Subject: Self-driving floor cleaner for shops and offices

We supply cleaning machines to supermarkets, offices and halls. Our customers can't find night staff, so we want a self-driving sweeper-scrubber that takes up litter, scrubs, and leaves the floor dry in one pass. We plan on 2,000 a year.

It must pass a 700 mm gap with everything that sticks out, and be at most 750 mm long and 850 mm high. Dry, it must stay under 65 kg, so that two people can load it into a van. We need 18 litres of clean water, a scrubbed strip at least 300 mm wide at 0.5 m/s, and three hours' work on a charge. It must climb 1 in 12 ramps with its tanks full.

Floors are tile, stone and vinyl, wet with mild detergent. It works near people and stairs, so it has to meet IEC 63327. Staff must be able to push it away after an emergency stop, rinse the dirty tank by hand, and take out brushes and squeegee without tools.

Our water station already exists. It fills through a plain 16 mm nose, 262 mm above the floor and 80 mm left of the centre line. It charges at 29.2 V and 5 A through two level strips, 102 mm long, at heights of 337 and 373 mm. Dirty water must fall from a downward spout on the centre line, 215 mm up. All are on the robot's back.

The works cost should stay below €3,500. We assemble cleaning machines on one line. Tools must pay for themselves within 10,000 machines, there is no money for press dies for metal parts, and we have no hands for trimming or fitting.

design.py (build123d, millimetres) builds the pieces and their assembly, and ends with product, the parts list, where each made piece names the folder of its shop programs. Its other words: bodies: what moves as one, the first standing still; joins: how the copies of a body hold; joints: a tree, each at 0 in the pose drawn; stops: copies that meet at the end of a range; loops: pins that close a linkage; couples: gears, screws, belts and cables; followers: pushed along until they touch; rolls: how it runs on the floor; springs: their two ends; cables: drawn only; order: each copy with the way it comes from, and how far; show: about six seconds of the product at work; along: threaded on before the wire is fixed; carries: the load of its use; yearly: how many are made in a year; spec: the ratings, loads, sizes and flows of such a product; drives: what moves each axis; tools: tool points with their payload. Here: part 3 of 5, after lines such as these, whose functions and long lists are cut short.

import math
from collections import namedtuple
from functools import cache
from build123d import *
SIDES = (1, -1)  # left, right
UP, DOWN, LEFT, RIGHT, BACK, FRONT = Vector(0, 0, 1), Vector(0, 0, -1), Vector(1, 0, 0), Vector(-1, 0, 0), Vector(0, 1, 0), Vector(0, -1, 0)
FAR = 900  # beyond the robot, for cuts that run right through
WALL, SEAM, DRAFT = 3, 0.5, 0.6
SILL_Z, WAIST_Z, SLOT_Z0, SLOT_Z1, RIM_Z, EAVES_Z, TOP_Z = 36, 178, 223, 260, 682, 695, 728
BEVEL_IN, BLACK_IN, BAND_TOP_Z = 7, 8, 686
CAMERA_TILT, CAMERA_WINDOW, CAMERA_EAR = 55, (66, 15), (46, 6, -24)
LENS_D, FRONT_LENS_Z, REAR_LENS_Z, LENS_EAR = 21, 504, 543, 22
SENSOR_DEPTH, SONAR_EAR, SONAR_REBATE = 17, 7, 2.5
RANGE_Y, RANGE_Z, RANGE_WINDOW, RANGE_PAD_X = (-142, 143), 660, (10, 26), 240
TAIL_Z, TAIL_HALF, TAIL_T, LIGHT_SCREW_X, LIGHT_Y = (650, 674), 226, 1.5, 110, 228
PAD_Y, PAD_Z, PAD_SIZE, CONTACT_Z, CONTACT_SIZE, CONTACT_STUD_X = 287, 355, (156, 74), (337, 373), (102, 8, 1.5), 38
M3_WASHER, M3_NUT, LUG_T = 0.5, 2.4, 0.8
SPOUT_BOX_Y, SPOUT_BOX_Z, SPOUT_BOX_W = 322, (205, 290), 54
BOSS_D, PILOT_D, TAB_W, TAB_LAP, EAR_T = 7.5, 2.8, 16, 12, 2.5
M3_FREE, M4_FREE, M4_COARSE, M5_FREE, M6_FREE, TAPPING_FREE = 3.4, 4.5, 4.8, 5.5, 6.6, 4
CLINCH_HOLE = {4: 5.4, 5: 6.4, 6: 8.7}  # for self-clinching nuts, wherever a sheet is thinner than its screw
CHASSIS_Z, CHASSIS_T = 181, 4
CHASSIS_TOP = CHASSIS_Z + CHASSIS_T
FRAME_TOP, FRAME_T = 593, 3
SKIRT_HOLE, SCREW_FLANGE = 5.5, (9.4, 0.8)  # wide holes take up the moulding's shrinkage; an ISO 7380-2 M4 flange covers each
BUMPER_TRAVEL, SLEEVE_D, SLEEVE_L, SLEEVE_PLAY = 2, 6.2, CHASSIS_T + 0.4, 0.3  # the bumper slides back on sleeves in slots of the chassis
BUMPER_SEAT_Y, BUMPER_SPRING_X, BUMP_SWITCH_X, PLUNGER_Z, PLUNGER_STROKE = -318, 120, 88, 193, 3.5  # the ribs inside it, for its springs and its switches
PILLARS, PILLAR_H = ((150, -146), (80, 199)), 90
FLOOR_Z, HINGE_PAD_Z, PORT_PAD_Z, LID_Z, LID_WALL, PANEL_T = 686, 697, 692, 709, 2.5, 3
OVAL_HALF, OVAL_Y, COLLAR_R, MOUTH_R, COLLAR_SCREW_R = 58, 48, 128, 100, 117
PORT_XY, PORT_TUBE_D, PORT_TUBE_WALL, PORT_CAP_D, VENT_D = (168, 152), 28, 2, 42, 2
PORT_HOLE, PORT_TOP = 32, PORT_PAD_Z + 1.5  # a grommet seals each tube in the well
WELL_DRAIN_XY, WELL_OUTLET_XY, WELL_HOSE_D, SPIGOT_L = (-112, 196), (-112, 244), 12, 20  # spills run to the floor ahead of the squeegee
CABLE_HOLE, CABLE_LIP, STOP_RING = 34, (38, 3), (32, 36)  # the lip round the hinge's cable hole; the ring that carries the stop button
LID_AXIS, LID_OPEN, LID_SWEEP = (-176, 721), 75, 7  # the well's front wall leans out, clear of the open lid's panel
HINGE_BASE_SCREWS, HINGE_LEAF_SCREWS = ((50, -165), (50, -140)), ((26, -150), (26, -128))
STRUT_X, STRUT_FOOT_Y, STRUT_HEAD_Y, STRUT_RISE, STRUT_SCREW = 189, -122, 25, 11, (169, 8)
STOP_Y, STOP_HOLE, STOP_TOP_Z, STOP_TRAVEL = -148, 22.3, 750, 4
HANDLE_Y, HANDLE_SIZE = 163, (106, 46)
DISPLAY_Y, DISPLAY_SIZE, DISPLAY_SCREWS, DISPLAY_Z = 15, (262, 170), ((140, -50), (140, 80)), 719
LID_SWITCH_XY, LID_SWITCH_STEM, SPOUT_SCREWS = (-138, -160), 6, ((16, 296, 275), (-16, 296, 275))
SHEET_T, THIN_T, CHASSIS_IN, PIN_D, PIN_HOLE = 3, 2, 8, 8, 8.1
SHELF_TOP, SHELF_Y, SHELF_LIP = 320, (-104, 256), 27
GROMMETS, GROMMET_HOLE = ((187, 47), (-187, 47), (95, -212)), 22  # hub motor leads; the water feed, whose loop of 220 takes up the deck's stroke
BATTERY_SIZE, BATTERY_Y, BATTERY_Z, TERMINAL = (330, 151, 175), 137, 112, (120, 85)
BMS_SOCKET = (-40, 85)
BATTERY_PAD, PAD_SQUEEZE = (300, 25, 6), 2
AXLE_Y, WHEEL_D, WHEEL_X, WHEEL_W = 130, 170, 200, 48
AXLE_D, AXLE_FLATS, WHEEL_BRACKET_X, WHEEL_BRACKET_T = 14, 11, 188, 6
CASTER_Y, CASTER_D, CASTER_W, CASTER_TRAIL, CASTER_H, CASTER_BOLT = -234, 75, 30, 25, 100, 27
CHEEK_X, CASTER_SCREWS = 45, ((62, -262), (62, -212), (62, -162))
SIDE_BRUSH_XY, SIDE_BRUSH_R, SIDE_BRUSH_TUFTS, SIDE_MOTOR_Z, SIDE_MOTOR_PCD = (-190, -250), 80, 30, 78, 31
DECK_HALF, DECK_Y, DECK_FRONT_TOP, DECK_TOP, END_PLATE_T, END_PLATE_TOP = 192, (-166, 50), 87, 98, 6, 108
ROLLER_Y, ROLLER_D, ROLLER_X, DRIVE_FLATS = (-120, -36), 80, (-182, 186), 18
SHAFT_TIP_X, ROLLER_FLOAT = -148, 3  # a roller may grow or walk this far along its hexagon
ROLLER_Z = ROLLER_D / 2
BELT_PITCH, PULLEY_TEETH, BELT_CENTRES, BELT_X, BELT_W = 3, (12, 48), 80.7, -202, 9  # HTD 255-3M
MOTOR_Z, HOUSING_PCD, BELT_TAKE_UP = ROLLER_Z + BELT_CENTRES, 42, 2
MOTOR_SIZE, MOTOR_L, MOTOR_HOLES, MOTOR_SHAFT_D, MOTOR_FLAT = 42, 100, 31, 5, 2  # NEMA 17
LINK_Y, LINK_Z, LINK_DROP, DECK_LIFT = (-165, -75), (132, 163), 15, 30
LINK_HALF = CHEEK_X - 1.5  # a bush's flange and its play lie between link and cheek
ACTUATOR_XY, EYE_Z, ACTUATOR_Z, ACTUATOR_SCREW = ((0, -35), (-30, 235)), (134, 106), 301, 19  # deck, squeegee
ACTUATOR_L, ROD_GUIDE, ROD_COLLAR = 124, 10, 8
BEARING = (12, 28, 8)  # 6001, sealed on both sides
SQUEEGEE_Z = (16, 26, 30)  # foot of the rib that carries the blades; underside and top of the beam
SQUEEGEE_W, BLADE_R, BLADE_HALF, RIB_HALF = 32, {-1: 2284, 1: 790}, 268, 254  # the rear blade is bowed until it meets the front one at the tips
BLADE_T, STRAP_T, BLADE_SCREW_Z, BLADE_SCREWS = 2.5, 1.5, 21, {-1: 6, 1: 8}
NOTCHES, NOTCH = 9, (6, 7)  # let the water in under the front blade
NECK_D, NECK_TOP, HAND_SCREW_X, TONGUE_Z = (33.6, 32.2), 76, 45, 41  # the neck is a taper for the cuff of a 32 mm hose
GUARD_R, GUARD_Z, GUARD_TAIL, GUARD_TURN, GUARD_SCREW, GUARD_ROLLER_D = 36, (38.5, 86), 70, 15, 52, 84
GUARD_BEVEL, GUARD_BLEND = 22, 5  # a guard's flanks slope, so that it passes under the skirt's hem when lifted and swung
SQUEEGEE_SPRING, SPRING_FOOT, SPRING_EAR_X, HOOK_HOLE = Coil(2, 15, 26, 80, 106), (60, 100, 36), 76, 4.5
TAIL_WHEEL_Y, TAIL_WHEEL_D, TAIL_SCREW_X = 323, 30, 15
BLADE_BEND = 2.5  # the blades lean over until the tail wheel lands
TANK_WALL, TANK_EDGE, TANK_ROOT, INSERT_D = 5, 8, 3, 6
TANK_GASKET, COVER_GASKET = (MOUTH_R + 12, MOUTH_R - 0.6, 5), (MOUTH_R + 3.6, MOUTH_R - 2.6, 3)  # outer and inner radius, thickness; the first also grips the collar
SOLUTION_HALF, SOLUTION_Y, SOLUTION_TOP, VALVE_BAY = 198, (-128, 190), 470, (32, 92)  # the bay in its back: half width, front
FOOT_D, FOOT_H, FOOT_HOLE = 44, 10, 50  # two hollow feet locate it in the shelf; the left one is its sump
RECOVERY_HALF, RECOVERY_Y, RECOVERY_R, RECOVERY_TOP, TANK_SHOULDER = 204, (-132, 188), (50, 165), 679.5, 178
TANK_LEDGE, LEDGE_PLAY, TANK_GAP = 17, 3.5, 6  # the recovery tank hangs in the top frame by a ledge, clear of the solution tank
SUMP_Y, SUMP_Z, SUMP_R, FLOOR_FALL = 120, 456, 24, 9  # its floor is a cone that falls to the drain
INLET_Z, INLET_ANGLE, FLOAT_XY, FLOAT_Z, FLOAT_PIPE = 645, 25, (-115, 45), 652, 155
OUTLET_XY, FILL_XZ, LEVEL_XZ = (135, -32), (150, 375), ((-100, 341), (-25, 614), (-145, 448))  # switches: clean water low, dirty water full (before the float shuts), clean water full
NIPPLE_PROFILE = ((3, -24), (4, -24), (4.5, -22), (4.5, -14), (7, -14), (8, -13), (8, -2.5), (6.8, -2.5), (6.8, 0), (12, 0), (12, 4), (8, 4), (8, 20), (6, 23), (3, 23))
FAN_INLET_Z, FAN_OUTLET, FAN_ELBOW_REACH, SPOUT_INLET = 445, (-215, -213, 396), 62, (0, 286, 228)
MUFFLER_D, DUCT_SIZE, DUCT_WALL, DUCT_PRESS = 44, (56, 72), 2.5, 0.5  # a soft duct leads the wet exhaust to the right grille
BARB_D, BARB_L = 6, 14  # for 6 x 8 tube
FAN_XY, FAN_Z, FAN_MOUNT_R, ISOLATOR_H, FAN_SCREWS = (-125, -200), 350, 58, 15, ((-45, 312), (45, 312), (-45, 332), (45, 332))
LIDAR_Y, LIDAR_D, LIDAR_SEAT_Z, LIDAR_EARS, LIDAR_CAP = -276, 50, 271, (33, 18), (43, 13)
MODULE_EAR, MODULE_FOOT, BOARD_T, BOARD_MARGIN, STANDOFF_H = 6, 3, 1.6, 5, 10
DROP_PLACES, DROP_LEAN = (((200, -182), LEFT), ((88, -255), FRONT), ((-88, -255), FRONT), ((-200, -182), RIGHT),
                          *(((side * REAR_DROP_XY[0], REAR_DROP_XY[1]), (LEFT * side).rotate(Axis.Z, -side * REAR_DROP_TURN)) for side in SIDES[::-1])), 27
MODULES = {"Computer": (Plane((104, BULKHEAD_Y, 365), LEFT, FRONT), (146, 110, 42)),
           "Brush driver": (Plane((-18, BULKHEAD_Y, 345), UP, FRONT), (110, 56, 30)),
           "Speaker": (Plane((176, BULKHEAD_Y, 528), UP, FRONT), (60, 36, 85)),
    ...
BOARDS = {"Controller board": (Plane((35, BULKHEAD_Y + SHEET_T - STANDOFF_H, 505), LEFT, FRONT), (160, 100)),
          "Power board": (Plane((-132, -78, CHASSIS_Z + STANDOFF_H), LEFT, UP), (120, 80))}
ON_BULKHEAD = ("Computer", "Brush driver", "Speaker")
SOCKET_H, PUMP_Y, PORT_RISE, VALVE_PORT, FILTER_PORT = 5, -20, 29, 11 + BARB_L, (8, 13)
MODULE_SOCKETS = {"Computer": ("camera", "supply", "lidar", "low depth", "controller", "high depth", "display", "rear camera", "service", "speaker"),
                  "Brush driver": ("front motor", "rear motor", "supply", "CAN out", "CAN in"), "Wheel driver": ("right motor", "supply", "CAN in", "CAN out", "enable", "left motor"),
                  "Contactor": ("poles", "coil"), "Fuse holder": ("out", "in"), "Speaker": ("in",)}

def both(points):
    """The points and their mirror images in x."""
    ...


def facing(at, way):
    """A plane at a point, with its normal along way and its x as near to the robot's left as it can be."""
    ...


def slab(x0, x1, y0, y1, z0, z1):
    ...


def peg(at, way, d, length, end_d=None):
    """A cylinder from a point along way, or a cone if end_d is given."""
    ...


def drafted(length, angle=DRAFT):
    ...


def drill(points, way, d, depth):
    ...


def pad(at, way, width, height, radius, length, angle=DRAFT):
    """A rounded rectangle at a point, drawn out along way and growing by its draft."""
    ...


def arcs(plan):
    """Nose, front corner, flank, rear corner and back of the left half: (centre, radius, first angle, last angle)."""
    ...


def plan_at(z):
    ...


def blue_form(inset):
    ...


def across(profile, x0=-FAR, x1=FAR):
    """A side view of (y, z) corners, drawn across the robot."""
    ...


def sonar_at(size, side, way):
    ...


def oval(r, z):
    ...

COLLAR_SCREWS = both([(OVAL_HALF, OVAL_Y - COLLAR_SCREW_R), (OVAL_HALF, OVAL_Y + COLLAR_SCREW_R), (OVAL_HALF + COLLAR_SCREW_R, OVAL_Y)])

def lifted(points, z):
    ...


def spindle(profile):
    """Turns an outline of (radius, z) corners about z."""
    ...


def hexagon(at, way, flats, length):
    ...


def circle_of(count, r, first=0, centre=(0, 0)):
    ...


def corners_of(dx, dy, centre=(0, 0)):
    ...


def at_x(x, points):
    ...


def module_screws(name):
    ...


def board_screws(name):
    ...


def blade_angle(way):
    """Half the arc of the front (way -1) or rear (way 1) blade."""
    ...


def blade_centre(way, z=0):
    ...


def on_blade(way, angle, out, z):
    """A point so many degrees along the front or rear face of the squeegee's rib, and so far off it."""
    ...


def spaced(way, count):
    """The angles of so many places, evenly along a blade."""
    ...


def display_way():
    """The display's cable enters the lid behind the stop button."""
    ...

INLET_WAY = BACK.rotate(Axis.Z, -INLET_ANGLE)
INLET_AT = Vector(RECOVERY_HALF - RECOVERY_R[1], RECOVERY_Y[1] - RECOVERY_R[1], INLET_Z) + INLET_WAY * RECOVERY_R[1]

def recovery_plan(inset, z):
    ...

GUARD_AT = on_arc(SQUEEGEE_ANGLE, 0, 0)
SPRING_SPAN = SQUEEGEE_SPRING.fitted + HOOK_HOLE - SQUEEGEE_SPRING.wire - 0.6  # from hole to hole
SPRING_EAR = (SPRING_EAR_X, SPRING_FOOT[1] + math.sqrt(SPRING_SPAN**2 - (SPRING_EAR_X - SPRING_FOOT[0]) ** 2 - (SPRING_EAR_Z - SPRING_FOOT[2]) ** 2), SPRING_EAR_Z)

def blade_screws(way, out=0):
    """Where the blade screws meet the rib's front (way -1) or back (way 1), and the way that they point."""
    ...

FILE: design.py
def curved_strip(way, out, t, z0):
    """A blade or its strap, lying so far off the rib's front or back, and reaching up to the beam."""
    angle, inner = blade_angle(way), BLADE_R[way] + way * (out + t / 2) - t / 2
    with BuildPart(mode=Mode.PRIVATE) as part:
        with BuildSketch(Plane(blade_centre(way), BACK.rotate(Axis.Z, -angle), LEFT.rotate(Axis.Z, -angle))):
            with Locations((inner, z0)):
                Rectangle(t, SQUEEGEE_Z[1] - z0, align=Align.MIN)
        revolve(axis=Axis(blade_centre(way), UP), revolution_arc=2 * angle)
        add([peg(at, inward, M4_FREE, 12) for at, inward in blade_screws(way, 8)], mode=Mode.SUBTRACT)
    return part.part


def make_front_blade():
    with BuildPart() as part:
        add(curved_strip(-1, 0, BLADE_T, 0))
        add([pad(on_blade(-1, a, -1, 0), on_blade(-1, a, 1, 0) - on_blade(-1, a, 0, 0), NOTCH[0], 2 * NOTCH[1], 1, BLADE_T + 2, 0) for a in spaced(-1, NOTCHES)], mode=Mode.SUBTRACT)
    return part.part


def make_rear_blade():
    return curved_strip(1, 0, BLADE_T, 0)


def make_front_strap():
    return curved_strip(-1, BLADE_T, STRAP_T, SQUEEGEE_Z[0])


def make_rear_strap():
    return curved_strip(1, BLADE_T, STRAP_T, SQUEEGEE_Z[0])


def guard_form(inset):
    z0, z1 = GUARD_Z[0] - 5 * bool(inset), GUARD_Z[1] - inset
    big, small = GUARD_R - inset, 12 - inset
    lean = math.asin((big - small) / GUARD_TAIL)
    with BuildPart(mode=Mode.PRIVATE) as part:
        for z in (z0, z1):
            less = drafted(z - GUARD_Z[0], 2)
            head, tail = (Vector(x - (r - less) * math.sin(lean), (r - less) * math.cos(lean)) for x, r in ((0, big), (-GUARD_TAIL, small)))
            with BuildSketch(Plane.XY.offset(z)):
                with BuildLine():
                    ThreePointArc(head, (big - less, 0), (head.X, -head.Y))
                    Line((head.X, -head.Y), (tail.X, -tail.Y))
                    ThreePointArc((tail.X, -tail.Y), (-GUARD_TAIL - small + less, 0), tail)
                    Line(tail, head)
                make_face()
        loft(ruled=True)
        fillet(part.faces().sort_by(Axis.Z)[-1].edges(), 9 - inset)
        outs = [Vector(-math.sin(lean), side * math.cos(lean)) for side in SIDES]
        slopes = [facing(out * (GUARD_R - GUARD_BEVEL) + UP * GUARD_Z[1], out + UP).offset(-inset) for out in outs]
        for slope in slopes:
            split(bisect_by=slope, keep=Keep.BOTTOM)
        fillet(list(dict.fromkeys(edge for slope in slopes for face in part.faces().filter_by(slope) for edge in face.edges())), GUARD_BLEND - inset)
    return part.part


def make_tip_guard():
    with BuildPart() as part:
        add(guard_form(0))
        add(guard_form(WALL), mode=Mode.SUBTRACT)
        for x in (0, -GUARD_SCREW):
            add(peg((x, 0, GUARD_Z[0]), UP, 9, GUARD_Z[1] - GUARD_Z[0] - 1, 10) & guard_form(WALL / 2))
            add(peg((x, 0, GUARD_Z[0]), UP, 4.2, GUARD_Z[1] - GUARD_Z[0] - WALL - 1, 3.3) & guard_form(WALL + 1), mode=Mode.SUBTRACT)
    return part.part


def make_guard_roller():
    r, hub = GUARD_ROLLER_D / 2, 14.9 / 2  # runs on an as-cast, coated boss
    with BuildPart() as part:
        spindle([(hub, 0), (r, 0), (r - 0.1, 8), (r - 2.4, 8), (r - 2.6, 2.5), (hub + 2.6, 2.5), (hub + 2.4, 8), (hub + 0.1, 8)])
    return part.part


# ---------------------------------------------------------------- Tanks and plumbing

def level_edges(part, z):
    return part.edges().filter_by(lambda edge: all(abs((edge @ k).Z - z) < 0.01 for k in (0, 0.5, 1)))


def solution_form(inset):
    """Its top is a valley under the recovery tank's floor."""
    floor, top, fall = SHELF_TOP + inset, SOLUTION_TOP - inset, math.radians(FLOOR_FALL)
    low, half = SUMP_Z - TANK_GAP - inset, SUMP_R + inset * math.tan(fall / 2)
    brink = half + (top - low) / math.tan(fall)
    with BuildPart(mode=Mode.PRIVATE) as part:
        with BuildSketch(Plane.XY.offset(floor)) as plan:
            with Locations((0, sum(SOLUTION_Y) / 2)):
                Rectangle(2 * (SOLUTION_HALF - inset), SOLUTION_Y[1] - SOLUTION_Y[0] - 2 * inset)
            with Locations((0, VALVE_BAY[1] - inset)):
                Rectangle(2 * (VALVE_BAY[0] + inset), FAR, align=(Align.CENTER, Align.MIN), mode=Mode.SUBTRACT)
            fillet([v for v in plan.vertices() if abs(v.Y - VALVE_BAY[1] + inset) > 0.1], 24 - inset)
            fillet([v for v in plan.vertices() if abs(v.Y - VALVE_BAY[1] + inset) < 0.1], 16 + inset)
        extrude(amount=top - floor)
        with BuildSketch(Plane.XZ) as valley:
            Polygon((-FAR, top + 20), (-FAR, top), (-brink, top), (-half, low), (half, low), (brink, top), (FAR, top), (FAR, top + 20), align=None)
            fillet([v for v in valley.vertices() if abs(abs(v.X) - brink) < 0.1], 40 - inset)
            fillet([v for v in valley.vertices() if abs(abs(v.X) - half) < 0.1], 40 + inset)
        extrude(amount=FAR, both=True, mode=Mode.SUBTRACT)
        roof = [edge for face in part.faces() if face.normal_at().Z > 0.9 for edge in face.edges()]
        fillet([edge for edge in roof if roof.count(edge) == 1] + level_edges(part, floor), TANK_EDGE - inset)
        add([peg((x, y, floor), DOWN, FOOT_D - 2 * inset, FOOT_H) for x, y in both([OUTLET_XY])])
        fillet([edge for edge in level_edges(part, floor) if edge.is_closed], TANK_ROOT + inset)
        fillet(level_edges(part, floor - FOOT_H), TANK_WALL + 1 - inset)
    return part.part


def recovery_form(inset):
    """With the float shut, the fan's 15 kPa stress its wall to 14 MPa for the seconds until the fan stops."""
    ledge, top, fall = FRAME_TOP + inset, RECOVERY_TOP - inset, math.radians(FLOOR_FALL)
    sump, r = SUMP_Z + inset, SUMP_R - inset * math.tan(fall / 2)
    with BuildPart(mode=Mode.PRIVATE) as part:
        extrude(recovery_plan(inset + TANK_LEDGE, sump), amount=ledge - sump, dir=UP)
        add(peg((0, SUMP_Y, sump), UP, 2 * r, ledge - sump, 2 * (r + (ledge - sump) / math.tan(fall))), mode=Mode.INTERSECT)
        fillet([edge for edge in part.faces().filter_by(GeomType.CONE).edges() if not edge.is_closed and edge.geom_type != GeomType.LINE], TANK_EDGE - inset)
        root = level_edges(part, ledge)
        extrude(recovery_plan(inset, ledge), amount=top - ledge, dir=UP)
        for side in SIDES:  # the front corners slope away under the struts' feet
            out = Vector(side, -1).normalized()
            split(bisect_by=facing(out * TANK_SHOULDER + UP * RECOVERY_TOP, out + UP).offset(-inset), keep=Keep.BOTTOM)
        roof = dict.fromkeys(edge for face in part.faces() if face.normal_at().Z > 0.5 for edge in face.edges())
        at_root = [edge for edge in level_edges(part, ledge) if any((edge @ 0.5 - other @ 0.5).length < 0.1 for other in root)]
        fillet([edge for edge in level_edges(part, ledge) if edge not in at_root] + list(roof), TANK_EDGE - inset)
        fillet([edge for edge in level_edges(part, ledge) if any((edge @ 0.5 - other @ 0.5).length < 0.1 for other in root)], TANK_ROOT + inset)
    return part.part


# Holes of the tanks: where, the way in, diameter
SOLUTION_HOLES = [*(((x, y, SOLUTION_TOP), DOWN, PORT_TUBE_D) for x, y in both([PORT_XY])), ((*OUTLET_XY, SHELF_TOP - FOOT_H), UP, 16),
                  ((FILL_XZ[0], SOLUTION_Y[1], FILL_XZ[1]), FRONT, 16), *(((x, SOLUTION_Y[1], z), FRONT, 16) for x, z in LEVEL_XZ[::2])]
RECOVERY_HOLES = [(tuple(INLET_AT), -INLET_WAY, 34), ((FLOAT_XY[0], RECOVERY_Y[0], FLOAT_Z), BACK, 30), ((0, SUMP_Y, SUMP_Z), UP, 25),
                  ((LEVEL_XZ[1][0], RECOVERY_Y[1], LEVEL_XZ[1][1]), FRONT, 16), *(((x, y, RECOVERY_TOP), DOWN, INSERT_D) for x, y in COLLAR_SCREWS)]


def make_solution_tank():
    with BuildPart() as part:
        add(solution_form(0))
        add([solution_form(TANK_WALL), *(peg(Vector(at) - way, way, d, TANK_WALL + 2) for at, way, d in SOLUTION_HOLES)], mode=Mode.SUBTRACT)
    return part.part


def make_recovery_tank():
    with BuildPart() as part:
        add(recovery_form(0))
        add([recovery_form(TANK_WALL), *(peg(Vector(at) - way, way, d, TANK_WALL + 3) for at, way, d in RECOVERY_HOLES)], mode=Mode.SUBTRACT)
        extrude(Face(oval(MOUTH_R + 1, RECOVERY_TOP)), amount=TANK_WALL + 1, dir=DOWN, mode=Mode.SUBTRACT)
    return part.part


def oval_gasket(outer, inner, t):
    with BuildPart() as part:
        with BuildSketch(Plane((0, OVAL_Y, 0))):
            SlotCenterToCenter(2 * OVAL_HALF, 2 * outer)
            SlotCenterToCenter(2 * OVAL_HALF, 2 * inner, mode=Mode.SUBTRACT)
        extrude(amount=t)
    return part.part


def make_tank_gasket():
    return oval_gasket(*TANK_GASKET)


def make_cover_gasket():
    return oval_gasket(*COVER_GASKET)


FILL_TUBE_LENGTH = PORT_TOP - SOLUTION_TOP + TANK_WALL + 1


def make_fill_tube():
    with BuildPart() as part:
        with BuildSketch():
            Circle(PORT_TUBE_D / 2)
            Circle(PORT_TUBE_D / 2 - PORT_TUBE_WALL, mode=Mode.SUBTRACT)
        extrude(amount=FILL_TUBE_LENGTH)
    return part.part


def duct_form(inset):
    return pad(Vector(FAN_OUTLET) + RIGHT * inset, RIGHT, DUCT_SIZE[0] - 2 * inset, DUCT_SIZE[1] - 2 * inset, 8 - inset, 50, 1)


def make_exhaust_duct():
    """Stretched over the fan's muffler; its rim is pressed on the front shell, round the grille."""
    with BuildPart() as part:
        add([duct_form(0) & blue_form(WALL - DUCT_PRESS), peg(FAN_OUTLET, LEFT, MUFFLER_D + 2 * DUCT_WALL, 18, MUFFLER_D + 2 * DUCT_WALL - 0.6)])
        add([duct_form(DUCT_WALL), peg(FAN_OUTLET, LEFT, MUFFLER_D - 0.8, 18, MUFFLER_D - 0.4), peg(FAN_OUTLET, RIGHT, MUFFLER_D - 12, DUCT_WALL)], mode=Mode.SUBTRACT)
    return part.part


def make_fill_nipple():
    with BuildPart() as part:
        spindle(NIPPLE_PROFILE)
    return part.part


# ---------------------------------------------------------------- Bought: fasteners and bearings

HEADS = {"ISO7380": {3: (5.7, 1.65), 4: (7.6, 2.2), 5: (9.5, 2.75), 6: (10.5, 3.3)}, "TAPPING": {3.5: (6.6, 2.9), 4.2: (8, 3.5), 4.8: (9.1, 4)}}


@cache
def turned(*profile):
    with BuildPart() as part:
        spindle(profile)
    return part.part


def rod(d, length):
    return turned((0, 0), (d / 2, 0), (d / 2, length), (0, length))


def sleeve(bore, d, length):
    return turned((bore / 2, 0), (d / 2, 0), (d / 2, length), (bore / 2, length))


@cache
def screw(standard, d, length):
    head, high = HEADS[standard][d]
    crown = {"ISO7380": ((head / 2, 0.15 * high), (0.42 * head, 0.55 * high), (0.22 * head, high)), "TAPPING": ((head / 2, 0.55 * high), (0.33 * head, high))}
    point = ((0.1 * d, -length), (d / 2, 0.8 * d - length)) if standard == "TAPPING" else ((0.4 * d, -length), (d / 2, 0.1 * d - length))
    with BuildPart() as part:
        spindle([(0, -length), *point, (d / 2, 0), (head / 2, 0), *crown[standard], (0, high)])
        add(hexagon((0, 0, high), DOWN, 0.6 * d, 0.6 * high), mode=Mode.SUBTRACT)
    return part.part


@cache
def flange_screw(d, length):
    with BuildPart() as part:
        add(screw("ISO7380", d, length))
        add(peg((0, 0, 0), UP, *SCREW_FLANGE))
    return part.part


@cache
def set_screw(d, length):
    with BuildPart() as part:
        spindle([(0, -length), (0.4 * d, -length), (d / 2, 0.1 * d - length), (d / 2, 0), (0, 0)])
        add(hexagon((0, 0, 0), DOWN, d / 2, 2.3), mode=Mode.SUBTRACT)
    return part.part


@cache
def nut(d, flats, high):
    with BuildPart() as part:
        add(hexagon((0, 0, 0), UP, flats, high))
        drill([(0, 0, 0)], UP, d, high)
    return part.part


def clinch_nut(d):
    r, high = {4: (3.95, 2), 5: (4.35, 2), 6: (5.5, 4)}[d]
    return turned((d / 2, -0.9), (CLINCH_HOLE[d] / 2, -0.9), (CLINCH_HOLE[d] / 2, 0), (r, 0), (r, high), (d / 2, high))


def insert():
    """Its flange bears on the rim, and sets the tank gasket's squeeze."""
    top = FLOOR_Z - WALL - RECOVERY_TOP
    return turned((0, -6), (INSERT_D / 2, -6), (INSERT_D / 2, 0), (4.5, 0), (4.5, top), (2, top), (2, -4.5), (0, -4.5))


@cache
def e_clip():
    with BuildPart() as part:
        add([sleeve(7, 14, 0.9)])
        add(slab(0, 8, -2.9, 2.9, 0, 1), mode=Mode.SUBTRACT)
    return part.part


def clevis_pin(grip):
    r = PIN_D / 2
    return turned((0, 2.5), (6, 2.5), (6, 0), (r, 0), (r, -grip), (3.5, -grip), (3.5, -grip - 0.95), (r, -grip - 0.95), (r, -grip - 3), (r - 0.7, -grip - 4), (0, -grip - 4))


def grommet(t):
    r = GROMMET_HOLE / 2
    return turned((r - 3, -2), (r, -2), (r + 0.8, 0), (r, 0), (r, t), (r + 2.5, t), (r + 2.5, t + 1.5), (r - 3, t + 1.5))


def port_grommet():
    r, hole, lip = PORT_TUBE_D / 2 - 0.3, PORT_HOLE / 2, PORT_TOP - PORT_PAD_Z
    return turned((r, -WALL - 2), (hole, -WALL - 2), (hole + 0.8, -WALL), (hole, -WALL), (hole, 0), (hole + 3, 0), (hole + 3, lip), (r, lip))


def bumper_sleeve():
    return turned((2.15, -SLEEVE_L - 1), (6, -SLEEVE_L - 1), (6, -SLEEVE_L), (SLEEVE_D / 2, -SLEEVE_L), (SLEEVE_D / 2, 0), (2.15, 0))


def cable_lug():
    with BuildPart() as part:
        add([sleeve(3.2, 7, LUG_T), slab(-10, -2.5, -2, 2, 0, LUG_T), peg((-10, 0, 2.6), RIGHT, 5, 8), slab(-11, -9, -2, 2, 0, 2.6)])
    return part.part


def bush():
    return turned((4.03, 1), (7.5, 1), (7.5, 0), (5, 0), (5, -SHEET_T), (4.03, -SHEET_T))


@cache
def shoulder_screw():
    with BuildPart() as part:
        spindle([(0, -9), (2.4, -9), (3, -8.4), (3, 0), (4, 0), (4, 6), (6.5, 6), (6.5, 9.1), (0, 9.1)])
        add(slab(-7, 7, -0.8, 0.8, 7.5, 10), mode=Mode.SUBTRACT)
    return part.part


@cache
def thumb_screw(d, length):
    with BuildPart() as part:
        spindle([(0, -length), (0.4 * d, -length), (d / 2, 0.1 * d - length), (d / 2, 0), (d, 0), (d, 1.6 * d), (2 * d, 1.7 * d), (2 * d, 2.5 * d), (0, 2.5 * d)])
        drill(lifted(circle_of(8, 2.3 * d), 1.6 * d), UP, d, d)
    return part.part


@cache
def pillar():
    with BuildPart() as part:
        add([hexagon((0, 0, 0), UP, 10, PILLAR_H), peg((0, 0, 0), DOWN, 5, 7)])
        drill([(0, 0, PILLAR_H)], DOWN, 5, 10)
    return part.part


# ---------------------------------------------------------------- Bought: wheels

HUB_FACE = WHEEL_BRACKET_X + WHEEL_BRACKET_T
TYRE_IN = WHEEL_X - HUB_FACE


@cache
def wheel_stator():
    z0, z1 = TYRE_IN + 7, TYRE_IN + WHEEL_W - 9
    with BuildPart() as part:
        spindle([(0, 0), (12, 0), (12, TYRE_IN - 1), (8.5, TYRE_IN - 1), (8.5, z0), (55, z0), (55, z1), (8.5, z1), (8.5, z1 + 5), (0, z1 + 5)])
        add(peg((0, 0, 0), DOWN, AXLE_D, 16) & slab(-AXLE_FLATS / 2, AXLE_FLATS / 2, -AXLE_D, AXLE_D, -16, 0))
    return part.part


def wheel_rotor():
    z0, z1, r = TYRE_IN, TYRE_IN + WHEEL_W, WHEEL_D / 2 - 18
    return turned((8.55, z0), (r, z0), (r, z1 - 2), (r - 5, z1 - 2), (r - 8, z1 - 4), (22, z1 - 4), (18, z1 - 1), (0, z1 - 1), (0, z1 - 3.8), (8.55, z1 - 3.8), (8.55, z1 - 8.8), (55.5, z1 - 8.8), (55.5, z0 + 6.8), (8.55, z0 + 6.8))


@cache
def tread(bore, d, z0, z1, edge):
    with BuildPart() as part:
        add(peg((0, 0, z0), UP, d, z1 - z0))
        fillet(part.edges().filter_by(GeomType.CIRCLE), edge)
        drill([(0, 0, z0)], UP, bore, z1 - z0)
    return part.part


def caster_plate():
    z = CASTER_H - 3
    with BuildPart() as part:
        spindle([(0, 81), (9, 81), (9, 84), (5, 84), (5, 92), (27, 92), (27, z), (0, z)])
        add(pad((0, 0, z), UP, 2 * CASTER_BOLT + 16, 2 * CASTER_BOLT + 16, 7, 3, 0))
        drill(lifted(corners_of(CASTER_BOLT, CASTER_BOLT), z), UP, M6_FREE, 3)
    return part.part


def fork_legs(side_view, inside, t, axle_at, axle_d):
    return [*(across(side_view, side * inside, side * (inside + t)) for side in SIDES), peg((-inside, *axle_at), LEFT, axle_d, 2 * inside)]


def caster_fork():
    y, z = CASTER_TRAIL, CASTER_D / 2
    with BuildPart() as part:
        add(sleeve(10.1, 54, 7.8).moved(Pos(Z=84.1)))
        add(fork_legs([(-18, 86), (18, 86), (y + 11, z + 2), (y + 8, z - 8), (y - 4, z - 10), (y - 12, z - 3)], CASTER_W / 2 + 0.3, 3, (y, z), 10))
    return part.part


def tail_fork():
    z, r = TONGUE_Z - 2, TAIL_WHEEL_D / 2 + BLADE_BEND
    with BuildPart() as part:
        add(pad((0, 0, z), UP, 2 * TAIL_SCREW_X + 12, 20, 3, 2, 0))
        add(fork_legs([(-10, z), (10, z), (5, r - 5), (-5, r - 5)], 7.3, 2, (0, r), 5))
        drill(both([(TAIL_SCREW_X, 0, z)]), UP, M4_FREE, 2)
    return part.part



def side_motor():
    with BuildPart() as part:
        spindle([(3.05, -6), (6, -6), (6, 0), (18.5, 0), (18.5, 27), (17.5, 27), (17.5, 80), (6, 80), (6, 82), (0, 82), (0, 12.1), (5.1, 12.1), (5.1, 8.9), (3.05, 8.9)])
        drill(lifted(circle_of(4, SIDE_MOTOR_PCD / 2, 45), 0), UP, 3, 6.5)
    return part.part


def side_shaft():
    with BuildPart() as part:
        spindle([(0, -8), (3, -8), (3, 9), (5, 9), (5, 12), (0, 12)])
        add(hexagon((0, 0, -8), DOWN, 8, 24))
    return part.part


def side_brush():
    root, tip = Vector(SIDE_BRUSH_R - 24, 0, 42), Vector(SIDE_BRUSH_R - 2, 0, 1.1)
    with BuildPart() as part:
        spindle([(0, 38), (60, 38), (61, 42), (59, 46), (16, 49), (11, 64), (0, 64)])
        add([peg(root, tip - root, 4.5, (tip - root).length).rotate(Axis.Z, 360 * k / SIDE_BRUSH_TUFTS) for k in range(SIDE_BRUSH_TUFTS)])
        add(hexagon((0, 0, SIDE_MOTOR_Z - 32), UP, 8.1, 20), mode=Mode.SUBTRACT)
    return part.part


@cache
def roller():
    length, core, rows, rings = ROLLER_X[1] - ROLLER_X[0], 45, 8, 19
    with BuildPart() as part:
        with BuildSketch(mode=Mode.PRIVATE) as tufts:
            with PolarLocations(0, rows // 2, 0, 180):
                Rectangle(ROLLER_D, 8)
            Circle(ROLLER_D / 2, mode=Mode.INTERSECT)
        star = Solid.extrude(tufts.sketch.face(), UP * 14)
        add([peg((0, 0, 0), UP, core, length), *(star.moved(Location((0, 0, k * (length - 14) / (rings - 1)), (0, 0, 9 * k))) for k in range(rings))])
        socket = SHAFT_TIP_X - ROLLER_X[0] + ROLLER_FLOAT
        add([peg((0, 0, 0), UP, 36, socket - 20), hexagon((0, 0, 0), UP, DRIVE_FLATS + 0.2, socket), peg((0, 0, length), DOWN, BEARING[1] - 0.06, BEARING[2]), peg((0, 0, length), DOWN, 22, 16)], mode=Mode.SUBTRACT)
    return part.part


@cache
def roller_motor():
    bore = MOTOR_SHAFT_D / 2 + 0.05
    with BuildPart() as part:
        with BuildSketch() as case:
            Rectangle(MOTOR_SIZE, MOTOR_SIZE)
            chamfer(case.vertices(), 4)
        extrude(amount=MOTOR_L)
        add(peg((0, 0, 0), DOWN, 22, 2))
        add(turned((0, -2), (bore, -2), (bore, 11.9), (11.5, 11.9), (11.5, 84.1), (0, 84.1)), mode=Mode.SUBTRACT)
        drill(lifted(corners_of(MOTOR_HOLES / 2, MOTOR_HOLES / 2), 0), UP, 3, 6)
    return part.part


@cache
def roller_rotor():
    with BuildPart() as part:
        spindle([(0, -28), (MOTOR_SHAFT_D / 2, -28), (MOTOR_SHAFT_D / 2, 12), (11, 12), (11, 84), (0, 84)])
        add(slab(-3, 3, MOTOR_FLAT, 3, -28, -10), mode=Mode.SUBTRACT)
    return part.part


def pulley_r(teeth):
    return teeth * BELT_PITCH / math.tau - 0.38


@cache
def pulley(teeth, bore, hub):
    r, width = pulley_r(teeth), BELT_W + 2
    with BuildPart() as part:
        with BuildSketch():
            Circle(r)
            with PolarLocations(r - 0.2, teeth):
                Circle(0.95, mode=Mode.SUBTRACT)
        extrude(amount=width)
        add([peg((0, 0, width), UP, hub, 8), *(peg((0, 0, z), UP, 2 * r + 4, 0.7) for z in (0, width - 0.7))])
        drill([(0, 0, 0)], UP, bore, width + 8)
        drill([(0, 0, width + 4)], BACK, 4, hub)
    return part.part


@cache
def belt():
    small, large = (pulley_r(teeth) for teeth in PULLEY_TEETH)
    lean = math.asin((large - small) / BELT_CENTRES)
    with BuildPart() as part:
        for t, mode in ((1.2, Mode.ADD), (0, Mode.SUBTRACT)):
            low, high = (Vector((r + t) * math.cos(lean), y + (r + t) * math.sin(lean)) for r, y in ((large, 0), (small, BELT_CENTRES)))
            with BuildSketch():
                with BuildLine():
                    ThreePointArc(low, (0, -large - t), (-low.X, low.Y))
                    Line((-low.X, low.Y), (-high.X, high.Y))
                    ThreePointArc((-high.X, high.Y), (0, BELT_CENTRES + small + t), high)
                    Line(high, low)
                make_face()
            extrude(amount=BELT_W, dir=UP, mode=mode)
    return part.part


@cache
def actuator(stroke):
    """From its upper pin downward. Its limit switches stop the rod's collar at the ends of the bore."""
    with BuildPart() as part:
        add([pad((-14, 0, -14), DOWN, 66, 34, 12, 40, 0), peg((0, 0, -54), DOWN, 26, ACTUATOR_L - 54), peg((-30, 0, -54), DOWN, 28, 50), slab(-6.8, 6.8, -8, 8, -14, 0), peg((-6.8, 0, 0), LEFT, 16, 13.6)])
        drill([(-7, 0, 0)], LEFT, PIN_HOLE, 14)
        drill([(0, 0, -ACTUATOR_L)], UP, 16.1, ROD_GUIDE)
        drill([(0, 0, ROD_GUIDE - ACTUATOR_L)], UP, 20.1, stroke + ROD_COLLAR)
    return part.part


@cache
def actuator_rod(eye_z, overtravel):
    """From its eye upward."""
    collar = ACTUATOR_Z - ACTUATOR_L + ROD_GUIDE + overtravel - eye_z
    with BuildPart() as part:
        spindle([(0, -8), (8, -8), (8, collar), (10, collar), (10, collar + ROD_COLLAR), (0, collar + ROD_COLLAR)])
        drill([(-9, 0, 0)], LEFT, PIN_HOLE, 18)
    return part.part


@cache
def actuator_bracket():
    z = SHELF_TOP - SHEET_T - ACTUATOR_Z
    with BuildPart() as part:
        add([pad((0, 0, z), DOWN, 2 * ACTUATOR_SCREW + 14, 22, 4, 3, 0), *(slab(side * 7, side * 10, -9, 9, -9, z - 3) for side in SIDES)])
        drill([(-10, 0, 0)], LEFT, PIN_HOLE, 20)
        drill(both([(ACTUATOR_SCREW, 0, z)]), DOWN, M5_FREE, 3)
    return part.part


# ---------------------------------------------------------------- Bought: fan and plumbing

def fan():
    """From the middle of its mounting face."""
    base = FAN_Z + ISOLATOR_H
    mouth = Vector(FAN_OUTLET) - Vector(*FAN_XY, base)
    top = FAN_INLET_Z - base
    with BuildPart() as part:
        spindle([(0, -50), (30, -50), (33, -47), (33, 0), (50, 0), (50, 50), (44, 56), (12.5, 58), (12.5, top), (0, top)])
        add([peg(mouth, LEFT, 30, 60), peg(mouth, LEFT, MUFFLER_D, 34), *(peg((x, y, 0), UP, 22, 3) for x, y in circle_of(3, FAN_MOUNT_R - 3, 30))])
        add([peg((0, 0, 20), UP, 20, top), peg(mouth, LEFT, 22, 90), peg((0, 0, 16), UP, 90, 30)], mode=Mode.SUBTRACT)
        drill(lifted(circle_of(3, FAN_MOUNT_R, 30), 0), UP, M4_FREE, 3)
    return part.part


def isolator():
    return turned((0, -6), (2, -6), (2, 0), (7, 0), (7, ISOLATOR_H), (2, ISOLATOR_H), (2, ISOLATOR_H - 6), (0, ISOLATOR_H - 6))


@cache
def elbow(d, stub, hose, reach, drop):
    """A tank fitting: z points into the tank, x along its barb."""
    with BuildPart() as part:
        add([peg((0, 0, stub), DOWN, d, stub + reach), peg((0, 0, 0), DOWN, d + 10, 3), peg((0, 0, -reach), DOWN, d, d / 2), peg((0, 0, -reach), LEFT, hose, drop)])
        add([peg((0, 0, stub), DOWN, d - 6, stub + reach + hose / 2 - 3), peg((0, 0, -reach), LEFT, hose - 4, drop)], mode=Mode.SUBTRACT)
    return part.part


def drain_valve():
    """Hangs under the sump; it ends level with the tank's floor but for its grommet's lip."""
    with BuildPart() as part:
        lip = turned((11, TANK_WALL + 0.2), (13, TANK_WALL + 0.4), (12.5, TANK_WALL + 1.2), (11, TANK_WALL + 1.2))
        add([elbow(25, TANK_WALL + 1.2, 19, 22, 45), lip, pad((4, 0, -33), DOWN, 36, 36, 5, 40, 0)])
    return part.part


def float_valve():
    """From its socket, which is 0.2 tight on the elbow's 30 mm stub: a pipe that ends over a caged ball."""
    reach = FLOAT_PIPE
    with BuildPart() as part:
        add([peg((0, 0, 0), BACK, 35, reach), peg((0, reach, 19), DOWN, 56, 100)])
        add([peg((0, 0, 0), BACK, 29.8, reach), peg((0, reach, 15), DOWN, 30, 40), peg((0, reach, -18), DOWN, 50, 60)], mode=Mode.SUBTRACT)
        drill([(x, y, -28) for x, y in circle_of(8, 27, 0, (0, reach))], DOWN, 14, 46)
        add(Solid.make_sphere(20, Plane((0, reach, -59))))
    return part.part


def tank_outlet():
    r = BARB_D / 2
    return turned((r - 1, -8 - BARB_L), (r, -8 - BARB_L), (r, -8), (7, -8), (7, -3), (13, -3), (13, 0), (8, 0), (8, TANK_WALL), (5, TANK_WALL), (r - 1, -2))


def well_outlet():
    r, t = WELL_HOSE_D / 2, CHASSIS_T
    return turned((r - 1.5, -t - 6), (r - 0.3, -t - 6), (r + 0.8, -t - 0.2), (r, -t), (r, 0), (r + 3, 0), (r + 3, 2), (r, 2), (r, SPIGOT_L), (r - 1.5, SPIGOT_L))


def level_sensor():
    return turned((0, -12), (6, -12), (6, -3), (12, -3), (12, 0), (8, 0), (8, TANK_WALL + 0.2), (8.4, TANK_WALL + 0.4), (7.6, 8), (3, 8), (3, 20), (7.5, 20), (7.5, 50), (0, 50))


@cache
def feed_barb():
    with BuildPart() as part:
        add([peg((0, 0, -4), UP, 5, 4), hexagon((0, 0, 0), UP, 8, 4), peg((0, 0, 4), UP, 6, 10)])
        drill([(0, 0, -4)], UP, 2.5, 18)
    return part.part


def drain_spout():
    (_, y0, z0), (x, y1, z1), down = SPOUT_INLET, SPOUT_SCREWS[0], SPOUT_BOX_Y - 14
    with BuildPart() as part:
        add([peg((0, y0, z0), BACK, 19, down - y0), peg((0, down, z0 + 10), DOWN, 20, z0 - SPOUT_BOX_Z[0]), pad((0, y1, z1), FRONT, 2 * x + 10, 12, 3, EAR_T, 0), slab(-7, 7, y1 - EAR_T, y1, z0 + 6, z1)])
        add([peg((0, y0, z0), BACK, 15, down - y0), peg((0, down, z0 + 8), DOWN, 16, z0)], mode=Mode.SUBTRACT)
        drill(SPOUT_SCREWS, FRONT, TAPPING_FREE, EAR_T)
    return part.part


# ---------------------------------------------------------------- Bought: electrics

def battery():
    width, depth, high = BATTERY_SIZE
    with BuildPart() as part:
        Box(width, depth, high, align=(Align.CENTER, Align.CENTER, Align.MIN))
        fillet(part.edges(), 4)
        add(slab(-60, 60, -depth, depth, 0, 3), mode=Mode.SUBTRACT)  # between its feet
        add([hexagon((x, y - BATTERY_Y, high), UP, 14, 10) for x, y in both([TERMINAL])])
        add(pad((BMS_SOCKET[0], BMS_SOCKET[1] - BATTERY_Y, high), UP, 16, 14, 2, 10, 0))
    return part.part


def battery_pad():
    with BuildPart() as part:
        Box(*BATTERY_PAD, align=(Align.CENTER, Align.CENTER, Align.MIN))
    return part.part

def socket_at(name, socket):
    """The foot of a module's socket, in the module's own frame."""
    (width, depth, high), sockets = MODULES[name][1], MODULE_SOCKETS[name]
    return Vector(width * ((sockets.index(socket) + 0.5) / len(sockets) - 0.5), depth / 2 - 9, high)


@cache
def module(name):
    width, depth, high = MODULES[name][1]
    with BuildPart() as part:
        add(pad((0, 0, 0), UP, width + 4 * MODULE_EAR, min(depth, 40), 4, MODULE_FOOT, 0))
        if name == "Pump":
            add([peg((0, 8 - depth / 2, PORT_RISE), BACK, width, 30), peg((0, -10, PORT_RISE), BACK, 40, depth / 2 + 10), slab(-18, 18, -20, 20, 0, PORT_RISE)])
            outlet = (0, 8 - depth / 2 - BARB_L, PORT_RISE)
            add([peg(outlet, BACK, BARB_D, BARB_L), peg((0, PUMP_Y, PORT_RISE), UP, BARB_D, width / 2 + BARB_L)])
            add([peg(outlet, BACK, 4, PUMP_Y + 3 - outlet[1]), peg((0, PUMP_Y, PORT_RISE), UP, 4, width)], mode=Mode.SUBTRACT)
        elif name == "Water filter":
            ports = [(k * FILTER_PORT[0], -depth / 2 - BARB_L, FILTER_PORT[1]) for k in SIDES]
            add([pad((0, 0, 0), UP, width, depth, 4, 24, 0), peg((0, 0, 24), UP, width - 2, high - 24, width - 4), *(peg(port, BACK, BARB_D, BARB_L) for port in ports), pad((0, depth / 2, 15), BACK, 20, 6, 2, 8, 0)])
            add([peg((0, 0, 6), UP, width - 7, high - 9), *(peg(port, BACK, 4, BARB_L + depth / 2) for port in ports)], mode=Mode.SUBTRACT)
        elif name.startswith("Bump"):
            add(pad((0, 0, 0), UP, width, depth, 2, high, 0))
            add(turned((0, 0), (2.55, 0), (2.55, 2), (3.55, 2), (3.55, 4.5 + PLUNGER_STROKE), (0, 4.5 + PLUNGER_STROKE)).moved(at((0, -depth / 2, PLUNGER_Z - CHASSIS_TOP), BACK)), mode=Mode.SUBTRACT)
        elif name.startswith("Drop"):
            beam = UP.rotate(Axis.Y, DROP_LEAN)
            add([pad((0, 0, 0), UP, width, depth, 3, high - 6, 0), peg((-2, 0, high - 12), beam, 13, 12)])
        elif name == "Speaker":
            add(pad((0, 0, 0), UP, width, depth, 6, high, 0))
            add(peg((0, -depth / 2, high - width / 2 + 2), BACK, width - 14, 6, 18), mode=Mode.SUBTRACT)
        elif name == "Water valve":
            add([pad((0, 0, 0), UP, width, depth - 12, 3, PORT_RISE + 8, 0), peg((0, 0, PORT_RISE), UP, 20, high - PORT_RISE + 8), peg((0, -VALVE_PORT, PORT_RISE), BACK, BARB_D, 2 * VALVE_PORT)])
            drill([(0, -VALVE_PORT, PORT_RISE)], BACK, 4, 2 * VALVE_PORT)
        else:
            add(pad((0, 0, 0), UP, width, depth, 3, high, 0))
        if "driver" in name or name == "Computer":
            add([slab(x - 2, x + 2, -depth, depth / 2 - 18, high - 7, high) for x in range(12 - width // 2, width // 2 - 9, 8)], mode=Mode.SUBTRACT)
        for socket in MODULE_SOCKETS.get(name, ()):
            add(pad(socket_at(name, socket), UP, 12, 11, 1, SOCKET_H, 0))
        drill([(k * (width / 2 + MODULE_EAR), 0, 0) for k in SIDES], UP, M4_FREE, MODULE_FOOT)
    return part.part


def bump_plunger():
    """From its tip; at rest the bumper holds it half a millimetre in."""
    return turned((0, 0), (1.5, 0), (2.5, 1), (2.5, 7.5), (3.5, 7.5), (3.5, 9.5), (0, 9.5))


def lidar():
    with BuildPart() as part:
        low = SLOT_Z0 + 3 - LIDAR_SEAT_Z
        cap, step = LIDAR_CAP[0] / 2, low + LIDAR_CAP[1]
        spindle([(0, low), (cap - 3, low), (cap, low + 3), (cap, step), (LIDAR_D / 2, step + 1), (LIDAR_D / 2, 0), (LIDAR_D / 2 + 3, 0), (LIDAR_D / 2 + 3, 22), (0, 22)])
        add(pad((0, 0, 0), UP, 2 * LIDAR_EARS[0] + 12, 2 * LIDAR_EARS[1] + 12, 6, EAR_T, 0))
        drill(lifted(corners_of(*LIDAR_EARS), 0), UP, TAPPING_FREE, EAR_T)
    return part.part


@cache
def depth_camera():
    face, (x, y, z) = Plane.XY.rotated((CAMERA_TILT, 0, 0)), CAMERA_EAR
    with BuildPart() as part:
        with BuildSketch(face.offset(-3.5)):
            SlotOverall(CAMERA_WINDOW[0] + 6, CAMERA_WINDOW[1] + 3)
        extrude(amount=-16)
        with BuildSketch(face.offset(-1.2)):
            with Locations((0, -1.7)):
                SlotOverall(CAMERA_WINDOW[0] - 3, CAMERA_WINDOW[1] - 3)
        extrude(amount=5, dir=DOWN)
        drill([face.from_local_coords((lens, -1.7, -1.2)) for lens in (-23, -6, 21)], -face.z_dir, 9, 0.8)
        add([pad((0, y, z), DOWN, 2 * x + 10, 14, 4, EAR_T, 0), slab(-24, 24, y, y + 7, z, z + 12)])
        drill(both([CAMERA_EAR]), DOWN, TAPPING_FREE, EAR_T)
    return part.part


@cache
def round_camera():
    back = -SENSOR_DEPTH - EAR_T
    with BuildPart() as part:
        spindle([(0, back), (LENS_D / 2, back), (LENS_D / 2, -1), (LENS_D / 2 - 2, -1), (5.5, -4), (4, -2.5), (0, -1.5)])
        add([pad((0, 0, back), UP, 2 * LENS_EAR + 10, 14, 4, EAR_T, 0), pad((0, 0, back), DOWN, 30, 28, 3, 8, 0)])
        drill(both([(LENS_EAR, 0, back)]), UP, TAPPING_FREE, EAR_T)
    return part.part


@cache
def sonar(size, way):
    """Its face follows the shell's curve, falling toward +x; a rebate runs round it, and its two transducers lie in it."""
    x, z, width, height = size
    centre, r = arcs(plan_at(z))[1 if way < 0 else 4][:2]
    def curve(depth):
        return peg((centre.X - x, -height, way * (centre.Y - sonar_at(size, 1, way).Y) - 0.6), BACK, 2 * (r - BLACK_IN * (way < 0) - depth), 2 * height)
    back, ear = -SENSOR_DEPTH - EAR_T, height / 2 + SONAR_EAR
    with BuildPart() as part:
        for less in (0, SONAR_REBATE):
            add(pad((0, 0, back), UP, width - 2 - 2 * less, height - 2 - 2 * less, height / 2, 30, 0) & curve(SONAR_REBATE - less))
        add([peg((k * (width - height) / 2, 0, -12), UP, 0.55 * height, 20).cut(curve(0.5)) for k in SIDES], mode=Mode.SUBTRACT)
        add(pad((0, 0, back), UP, 14, 2 * ear + 9, 4, EAR_T, 0))
        drill([(0, k * ear, back) for k in SIDES], UP, TAPPING_FREE, EAR_T)
    return part.part


@cache
def range_sensor():
    with BuildPart() as part:
        add([pad((0, 0, 0), DOWN, RANGE_WINDOW[0] + 5, RANGE_WINDOW[1] + 5, 3, 8, 0), pad((0, 0, 0), UP, RANGE_WINDOW[0] - 0.2, RANGE_WINDOW[1] - 0.2, 2, 4, 0)])
    return part.part


@cache
def flanged(width, depth, lip, t, below):
    """A part that drops into a cut-out and lies on its lip."""
    with BuildPart() as part:
        add([pad((0, 0, 0), UP, width + 2 * lip, depth + 2 * lip, 2 + lip, t, 0), pad((0, 0, 0), DOWN, width, depth, min(4, depth / 3), below, 0)])
    return part.part


def lid_handle():
    width, depth = HANDLE_SIZE
    with BuildPart() as part:
        add(flanged(width - 0.2, depth - 0.2, 3, 1, 15))
        add([pad((0, -5, 1), DOWN, width - 6, depth - 16, 3, 14, 0), pad((0, 0, -3), DOWN, width - 6, depth - 6, 3, 10, 0)], mode=Mode.SUBTRACT)
    return part.part


@cache
def snap_in(socket):
    with BuildPart() as part:
        add([slab(-9.5, 9.5, -6.35, 6.35, -11, 0), slab(-10.5, 10.5, -7.5, 7.5, 0, 2), slab(-3.9, 3.9, -2.4, 2.4, -17, -11)])
        if socket:
            add(slab(-6.2, 6.2, -2.5, 2.5, -8, 2), mode=Mode.SUBTRACT)
        else:
            add(across([(-5, 2), (5, 2), (5, 5), (-5, 5)], -8.3, 8.3))
    return part.part


def light_bar():
    with BuildPart() as part:
        add([pad((0, 0, 0), DOWN, 2 * LIGHT_SCREW_X + 12, 14, 3, EAR_T, 0), pad((0, 0, 0), UP, 2 * LIGHT_SCREW_X - 24, 8, 2, 8, 0)])
        drill(both([(LIGHT_SCREW_X, 0, 0)]), DOWN, TAPPING_FREE, EAR_T)
    return part.part


def display():
    with BuildPart() as part:
        add(pad((0, DISPLAY_Y, TOP_Z), DOWN, *DISPLAY_SIZE, 3, 13, 0))
        add([pad((0, y, DISPLAY_Z), UP, 2 * x + 12, 12, 3, 2, 0) for x, y in DISPLAY_SCREWS])
        drill(lifted(both(DISPLAY_SCREWS), DISPLAY_Z), UP, TAPPING_FREE, 2)
    return part.part


def stop_barrel():
    return turned((0, -14), (11, -14), (11, 0), (14.5, 0), (14.5, 4), (12, 6), (6.05, 6), (6.05, 2), (8.05, 2), (8.05, -2 - STOP_TRAVEL), (0, -2 - STOP_TRAVEL))


def stop_mushroom():
    top = STOP_TOP_Z - TOP_Z
    return turned((0, -2), (8, -2), (8, 2), (6, 2), (6, 11), (11, 11), (11.5, top - 9), (17, top - 5), (17, top - 2), (13, top - 0.5), (0, top))


def stop_contacts():
    return turned((0, -25), (13, -25), (13, -11), (15, -11), (15, -PANEL_T), (11, -PANEL_T), (11, -15), (0, -15))


def lid_switch():
    """Its adhesive base seals round the stem that takes its lead through the well's floor."""
    with BuildPart() as part:
        add([pad((0, 0, 0), UP, 32, 12, 3, 12, 1), peg((0, 0, 0), DOWN, LID_SWITCH_STEM - 0.2, WALL + 3)])
    return part.part


# ---------------------------------------------------------------- Bought: the lid's hinge and struts

def hinge_base():
    y, z = LID_AXIS
    with BuildPart() as part:
        add(pad((0, -155, HINGE_PAD_Z), UP, 114, 50, 5, EAR_T, 0))
        for side in SIDES:
            add([slab(side * 31, side * 39, y - 3.5, y + 3.5, HINGE_PAD_Z, z), peg((side * 31, y, z), LEFT * side, 7, 8), peg((side * 31, y, z), RIGHT * side, 4, 9)])
        drill([(0, STOP_Y, HINGE_PAD_Z)], UP, CABLE_LIP[0] + 0.6, EAR_T)
        drill(lifted(both(HINGE_BASE_SCREWS), HINGE_PAD_Z), UP, TAPPING_FREE, EAR_T)
        drill(lifted(both(HINGE_LEAF_SCREWS), HINGE_PAD_Z), UP, 8, EAR_T)
    return part.part


def hinge_leaf():
    (y, z), low = LID_AXIS, LID_Z - EAR_T
    with BuildPart() as part:
        add(pad((0, -142, low), UP, 61.6, 42, 3, EAR_T, 0))
        for side in SIDES:
            add([across([(y - 2.6, z - 2), (y + 7, low), (y + 20, low), (y + 20, LID_Z), (y + 13, LID_Z), (y + 2.6, z + 2)], side * 22, side * 30.8), peg((side * 22, y, z), LEFT * side, 7, 8.8)])
        drill([(-31, y, z)], LEFT, 4.1, 62)
        add([peg((0, STOP_Y, low), UP, STOP_RING[0], EAR_T), display_way()], mode=Mode.SUBTRACT)
        drill(lifted(both(HINGE_LEAF_SCREWS), low), UP, TAPPING_FREE, EAR_T)
    return part.part


@cache
def strut_bracket():
    """From between its screws; x runs along its stud."""
    x = STRUT_X - STRUT_SCREW[0]
    with BuildPart() as part:
        add([slab(-6, 11.5, -13, 13, 0, EAR_T), slab(9, 11.5, -7, 7, 0, STRUT_RISE + 6)])
        add([peg((at, 0, STRUT_RISE), LEFT, d, length) for at, d, length in ((11.5, 9, x - 15.7), (11.5, 6, x - 7), (x + 4.2, 9, 2))])
        drill([(0, k * STRUT_SCREW[1], 0) for k in SIDES], UP, TAPPING_FREE, EAR_T)
    return part.part


STRUT_SHUT = math.hypot(STRUT_HEAD_Y - STRUT_FOOT_Y, LID_Z - FLOOR_Z - 2 * STRUT_RISE)
STRUT_FOOT, STRUT_HEAD = Vector(STRUT_X, STRUT_FOOT_Y, FLOOR_Z + STRUT_RISE), Vector(STRUT_X, STRUT_HEAD_Y, LID_Z - STRUT_RISE)
STRUT_STROKE = ((STRUT_HEAD - Vector(0, *LID_AXIS)).rotate(Axis.X, LID_OPEN) + Vector(0, *LID_AXIS) - STRUT_FOOT).length - STRUT_SHUT


def strut_eye(z):
    add(peg((-4, 0, z), LEFT, 13, 8))
    drill([(-4, 0, z)], LEFT, 6.1, 8)


@cache
def strut_tube():
    end = 36 + STRUT_STROKE
    with BuildPart() as part:
        spindle([(0, 5), (3.5, 5), (3.5, 16), (7.5, 18), (7.5, end + 10), (3.05, end + 10), (3.05, end), (6.05, end), (6.05, 24), (0, 24)])
        strut_eye(0)
    return part.part


@cache
def strut_rod():
    with BuildPart() as part:
        spindle([(0, 28), (6, 28), (6, 36), (3, 36), (3, STRUT_SHUT - 5), (0, STRUT_SHUT - 5)])
        strut_eye(STRUT_SHUT)
    return part.part


# ---------------------------------------------------------------- Where the copies go

def at(point, way=UP):
    return facing(point, way).location


def seats(points, way):
    """Screws that bear at the points and run in along way."""
    return [at(p, -Vector(way)) for p in points]


def on_plate(points, z, way):
    return seats(lifted(points, z), way)


def from_outside(x, points):
    return [place for side in SIDES for place in seats(at_x(side * x, points), RIGHT * side)]


def from_inside(x, points):
    return [place for side in SIDES for place in seats(at_x(side * x, points), LEFT * side)]


def one_side(side, points):
    return [p for p in points if p[0] * side > 0]


def module_seats(*names):
    return [at(p + MODULES[name][0].z_dir * MODULE_FOOT, MODULES[name][0].z_dir) for name in names for p in module_screws(name)]


def board_seats(name, rise):
    normal = BOARDS[name][0].z_dir
    return [at(p + normal * rise, normal) for p in board_screws(name)]


def behind_ears(points, way):
    return seats([Vector(p) - way * EAR_T for p in points], way)


def into_tank(hole, barb_way=DOWN):
    return Plane(hole[0], x_dir=barb_way, z_dir=hole[1]).location


def on_studs(studs, stack):
    """So far inside the rear shell's pad."""
    return [at(Vector(p) + FRONT * (WALL + stack), FRONT) for p in studs]


def pins(x, points):
    return [at(p, LEFT) for p in at_x(x, points)]


def clips(x, points, opening):
    return [Plane(p, x_dir=opening, z_dir=RIGHT).location for p in at_x(x, points)]


def bushes(points):
    return [at((side * LINK_HALF, y, z), LEFT * side) for y, z in points for side in SIDES]


def sonar_places(size, way):
    return [Plane(sonar_at(size, side, way), x_dir=LEFT * side, z_dir=BACK * way).location for side in SIDES]


def mirrored_places(y):
    return [Location((0, y, 0), (0, 0, turn)) for turn in (0, 180)]


TAB_SEAT = drafted(TAB_LAP)  # a drafted tab is this much thinner, a side, at its screw
CHEEK_OUT, PIN_PLAY = CHEEK_X + SHEET_T, 0.5
CHASSIS_PIVOTS = [(LINK_Y[0], z) for z in LINK_Z]
DECK_PIVOTS = [(LINK_Y[1], z - LINK_DROP) for z in LINK_Z]
DECK_EYE, SQUEEGEE_EYE = ((y, z) for (_, y), z in zip(ACTUATOR_XY, EYE_Z))
HOUSING_X, PULLEY_X = -DECK_HALF, BELT_X + 1
ROLLER_AXES, MOTOR_AXES = ([(y, z) for y in ROLLER_Y] for z in (ROLLER_Z, MOTOR_Z))
HUBS = [Vector(side * HUB_FACE, AXLE_Y, WHEEL_D / 2) for side in SIDES]
CASTER_AXLE, TAIL_AXLE = Vector(0, CASTER_Y + CASTER_TRAIL, CASTER_D / 2), Vector(0, TAIL_WHEEL_Y, TAIL_WHEEL_D / 2 + BLADE_BEND)
GUARDS = [Location((side * GUARD_AT.X, GUARD_AT.Y, 0), (0, 0, 90 - side * (90 + GUARD_TURN))) for side in SIDES]
STUDS = [(side * CONTACT_STUD_X, PAD_Y, z) for z in CONTACT_Z for side in SIDES]
STRUT_FEET, STRUT_HEADS = ([Vector(side * p.X, p.Y, p.Z) for side in SIDES] for p in (STRUT_FOOT, STRUT_HEAD))
STRUT_WAY = (STRUT_HEAD - STRUT_FOOT).normalized()
DROP_SENSORS = [name for name in MODULES if name.startswith("Drop")]
UNDER_CHASSIS = [*DROP_SENSORS, "Water filter"]
BUMP_SWITCHES = [name for name in MODULES if name.startswith("Bump")]
ON_CHASSIS = [name for name in MODULES if name not in (*ON_BULKHEAD, *UNDER_CHASSIS, *BUMP_SWITCHES)]
LIVE_STUDS = STUDS[1::2]  # each charge lead's lug is clamped between two nuts, metal on metal, under a spring washer
BUMPER_SPRINGS = [Vector(side * BUMPER_SPRING_X, BUMPER_SEAT_Y, CHASSIS_Z + CHASSIS_T / 2) for side in SIDES]
PLUNGERS = [Vector(side * BUMP_SWITCH_X, BUMPER_SEAT_Y, PLUNGER_Z) for side in SIDES]
SPRING_WAYS = [(Vector(ear) - Vector(foot)).normalized() for foot, ear in zip(both([SPRING_FOOT]), both([SPRING_EAR]))]
SPRING_HOOKS = [Vector(foot) + way * (SPRING_SPAN - SQUEEGEE_SPRING.fitted) / 2 for foot, way in zip(both([SPRING_FOOT]), SPRING_WAYS)]
PULLEY_SCREW_X = PULLEY_X - BELT_W - 6

# Small parts by the place where they serve: the piece, and where its copies sit.
# Machine screws, set screws and axle nuts go in with medium thread locker, the star knobs dry
SMALL_PARTS = {
    "power standoffs": ("Standoff", board_seats("Power board", -STANDOFF_H)),
    "controller standoffs": ("Standoff", board_seats("Controller board", -STANDOFF_H)),
    "power board": ("Screw M3x6", board_seats("Power board", BOARD_T)),
    "controller board": ("Screw M3x6", board_seats("Controller board", BOARD_T)),
    "side motor": ("Screw M3x8", on_plate(circle_of(4, SIDE_MOTOR_PCD / 2, 45, SIDE_BRUSH_XY), SIDE_MOTOR_Z - SHEET_T, UP)),
    "drop sensors": ("Screw M4x8", module_seats(*DROP_SENSORS)),
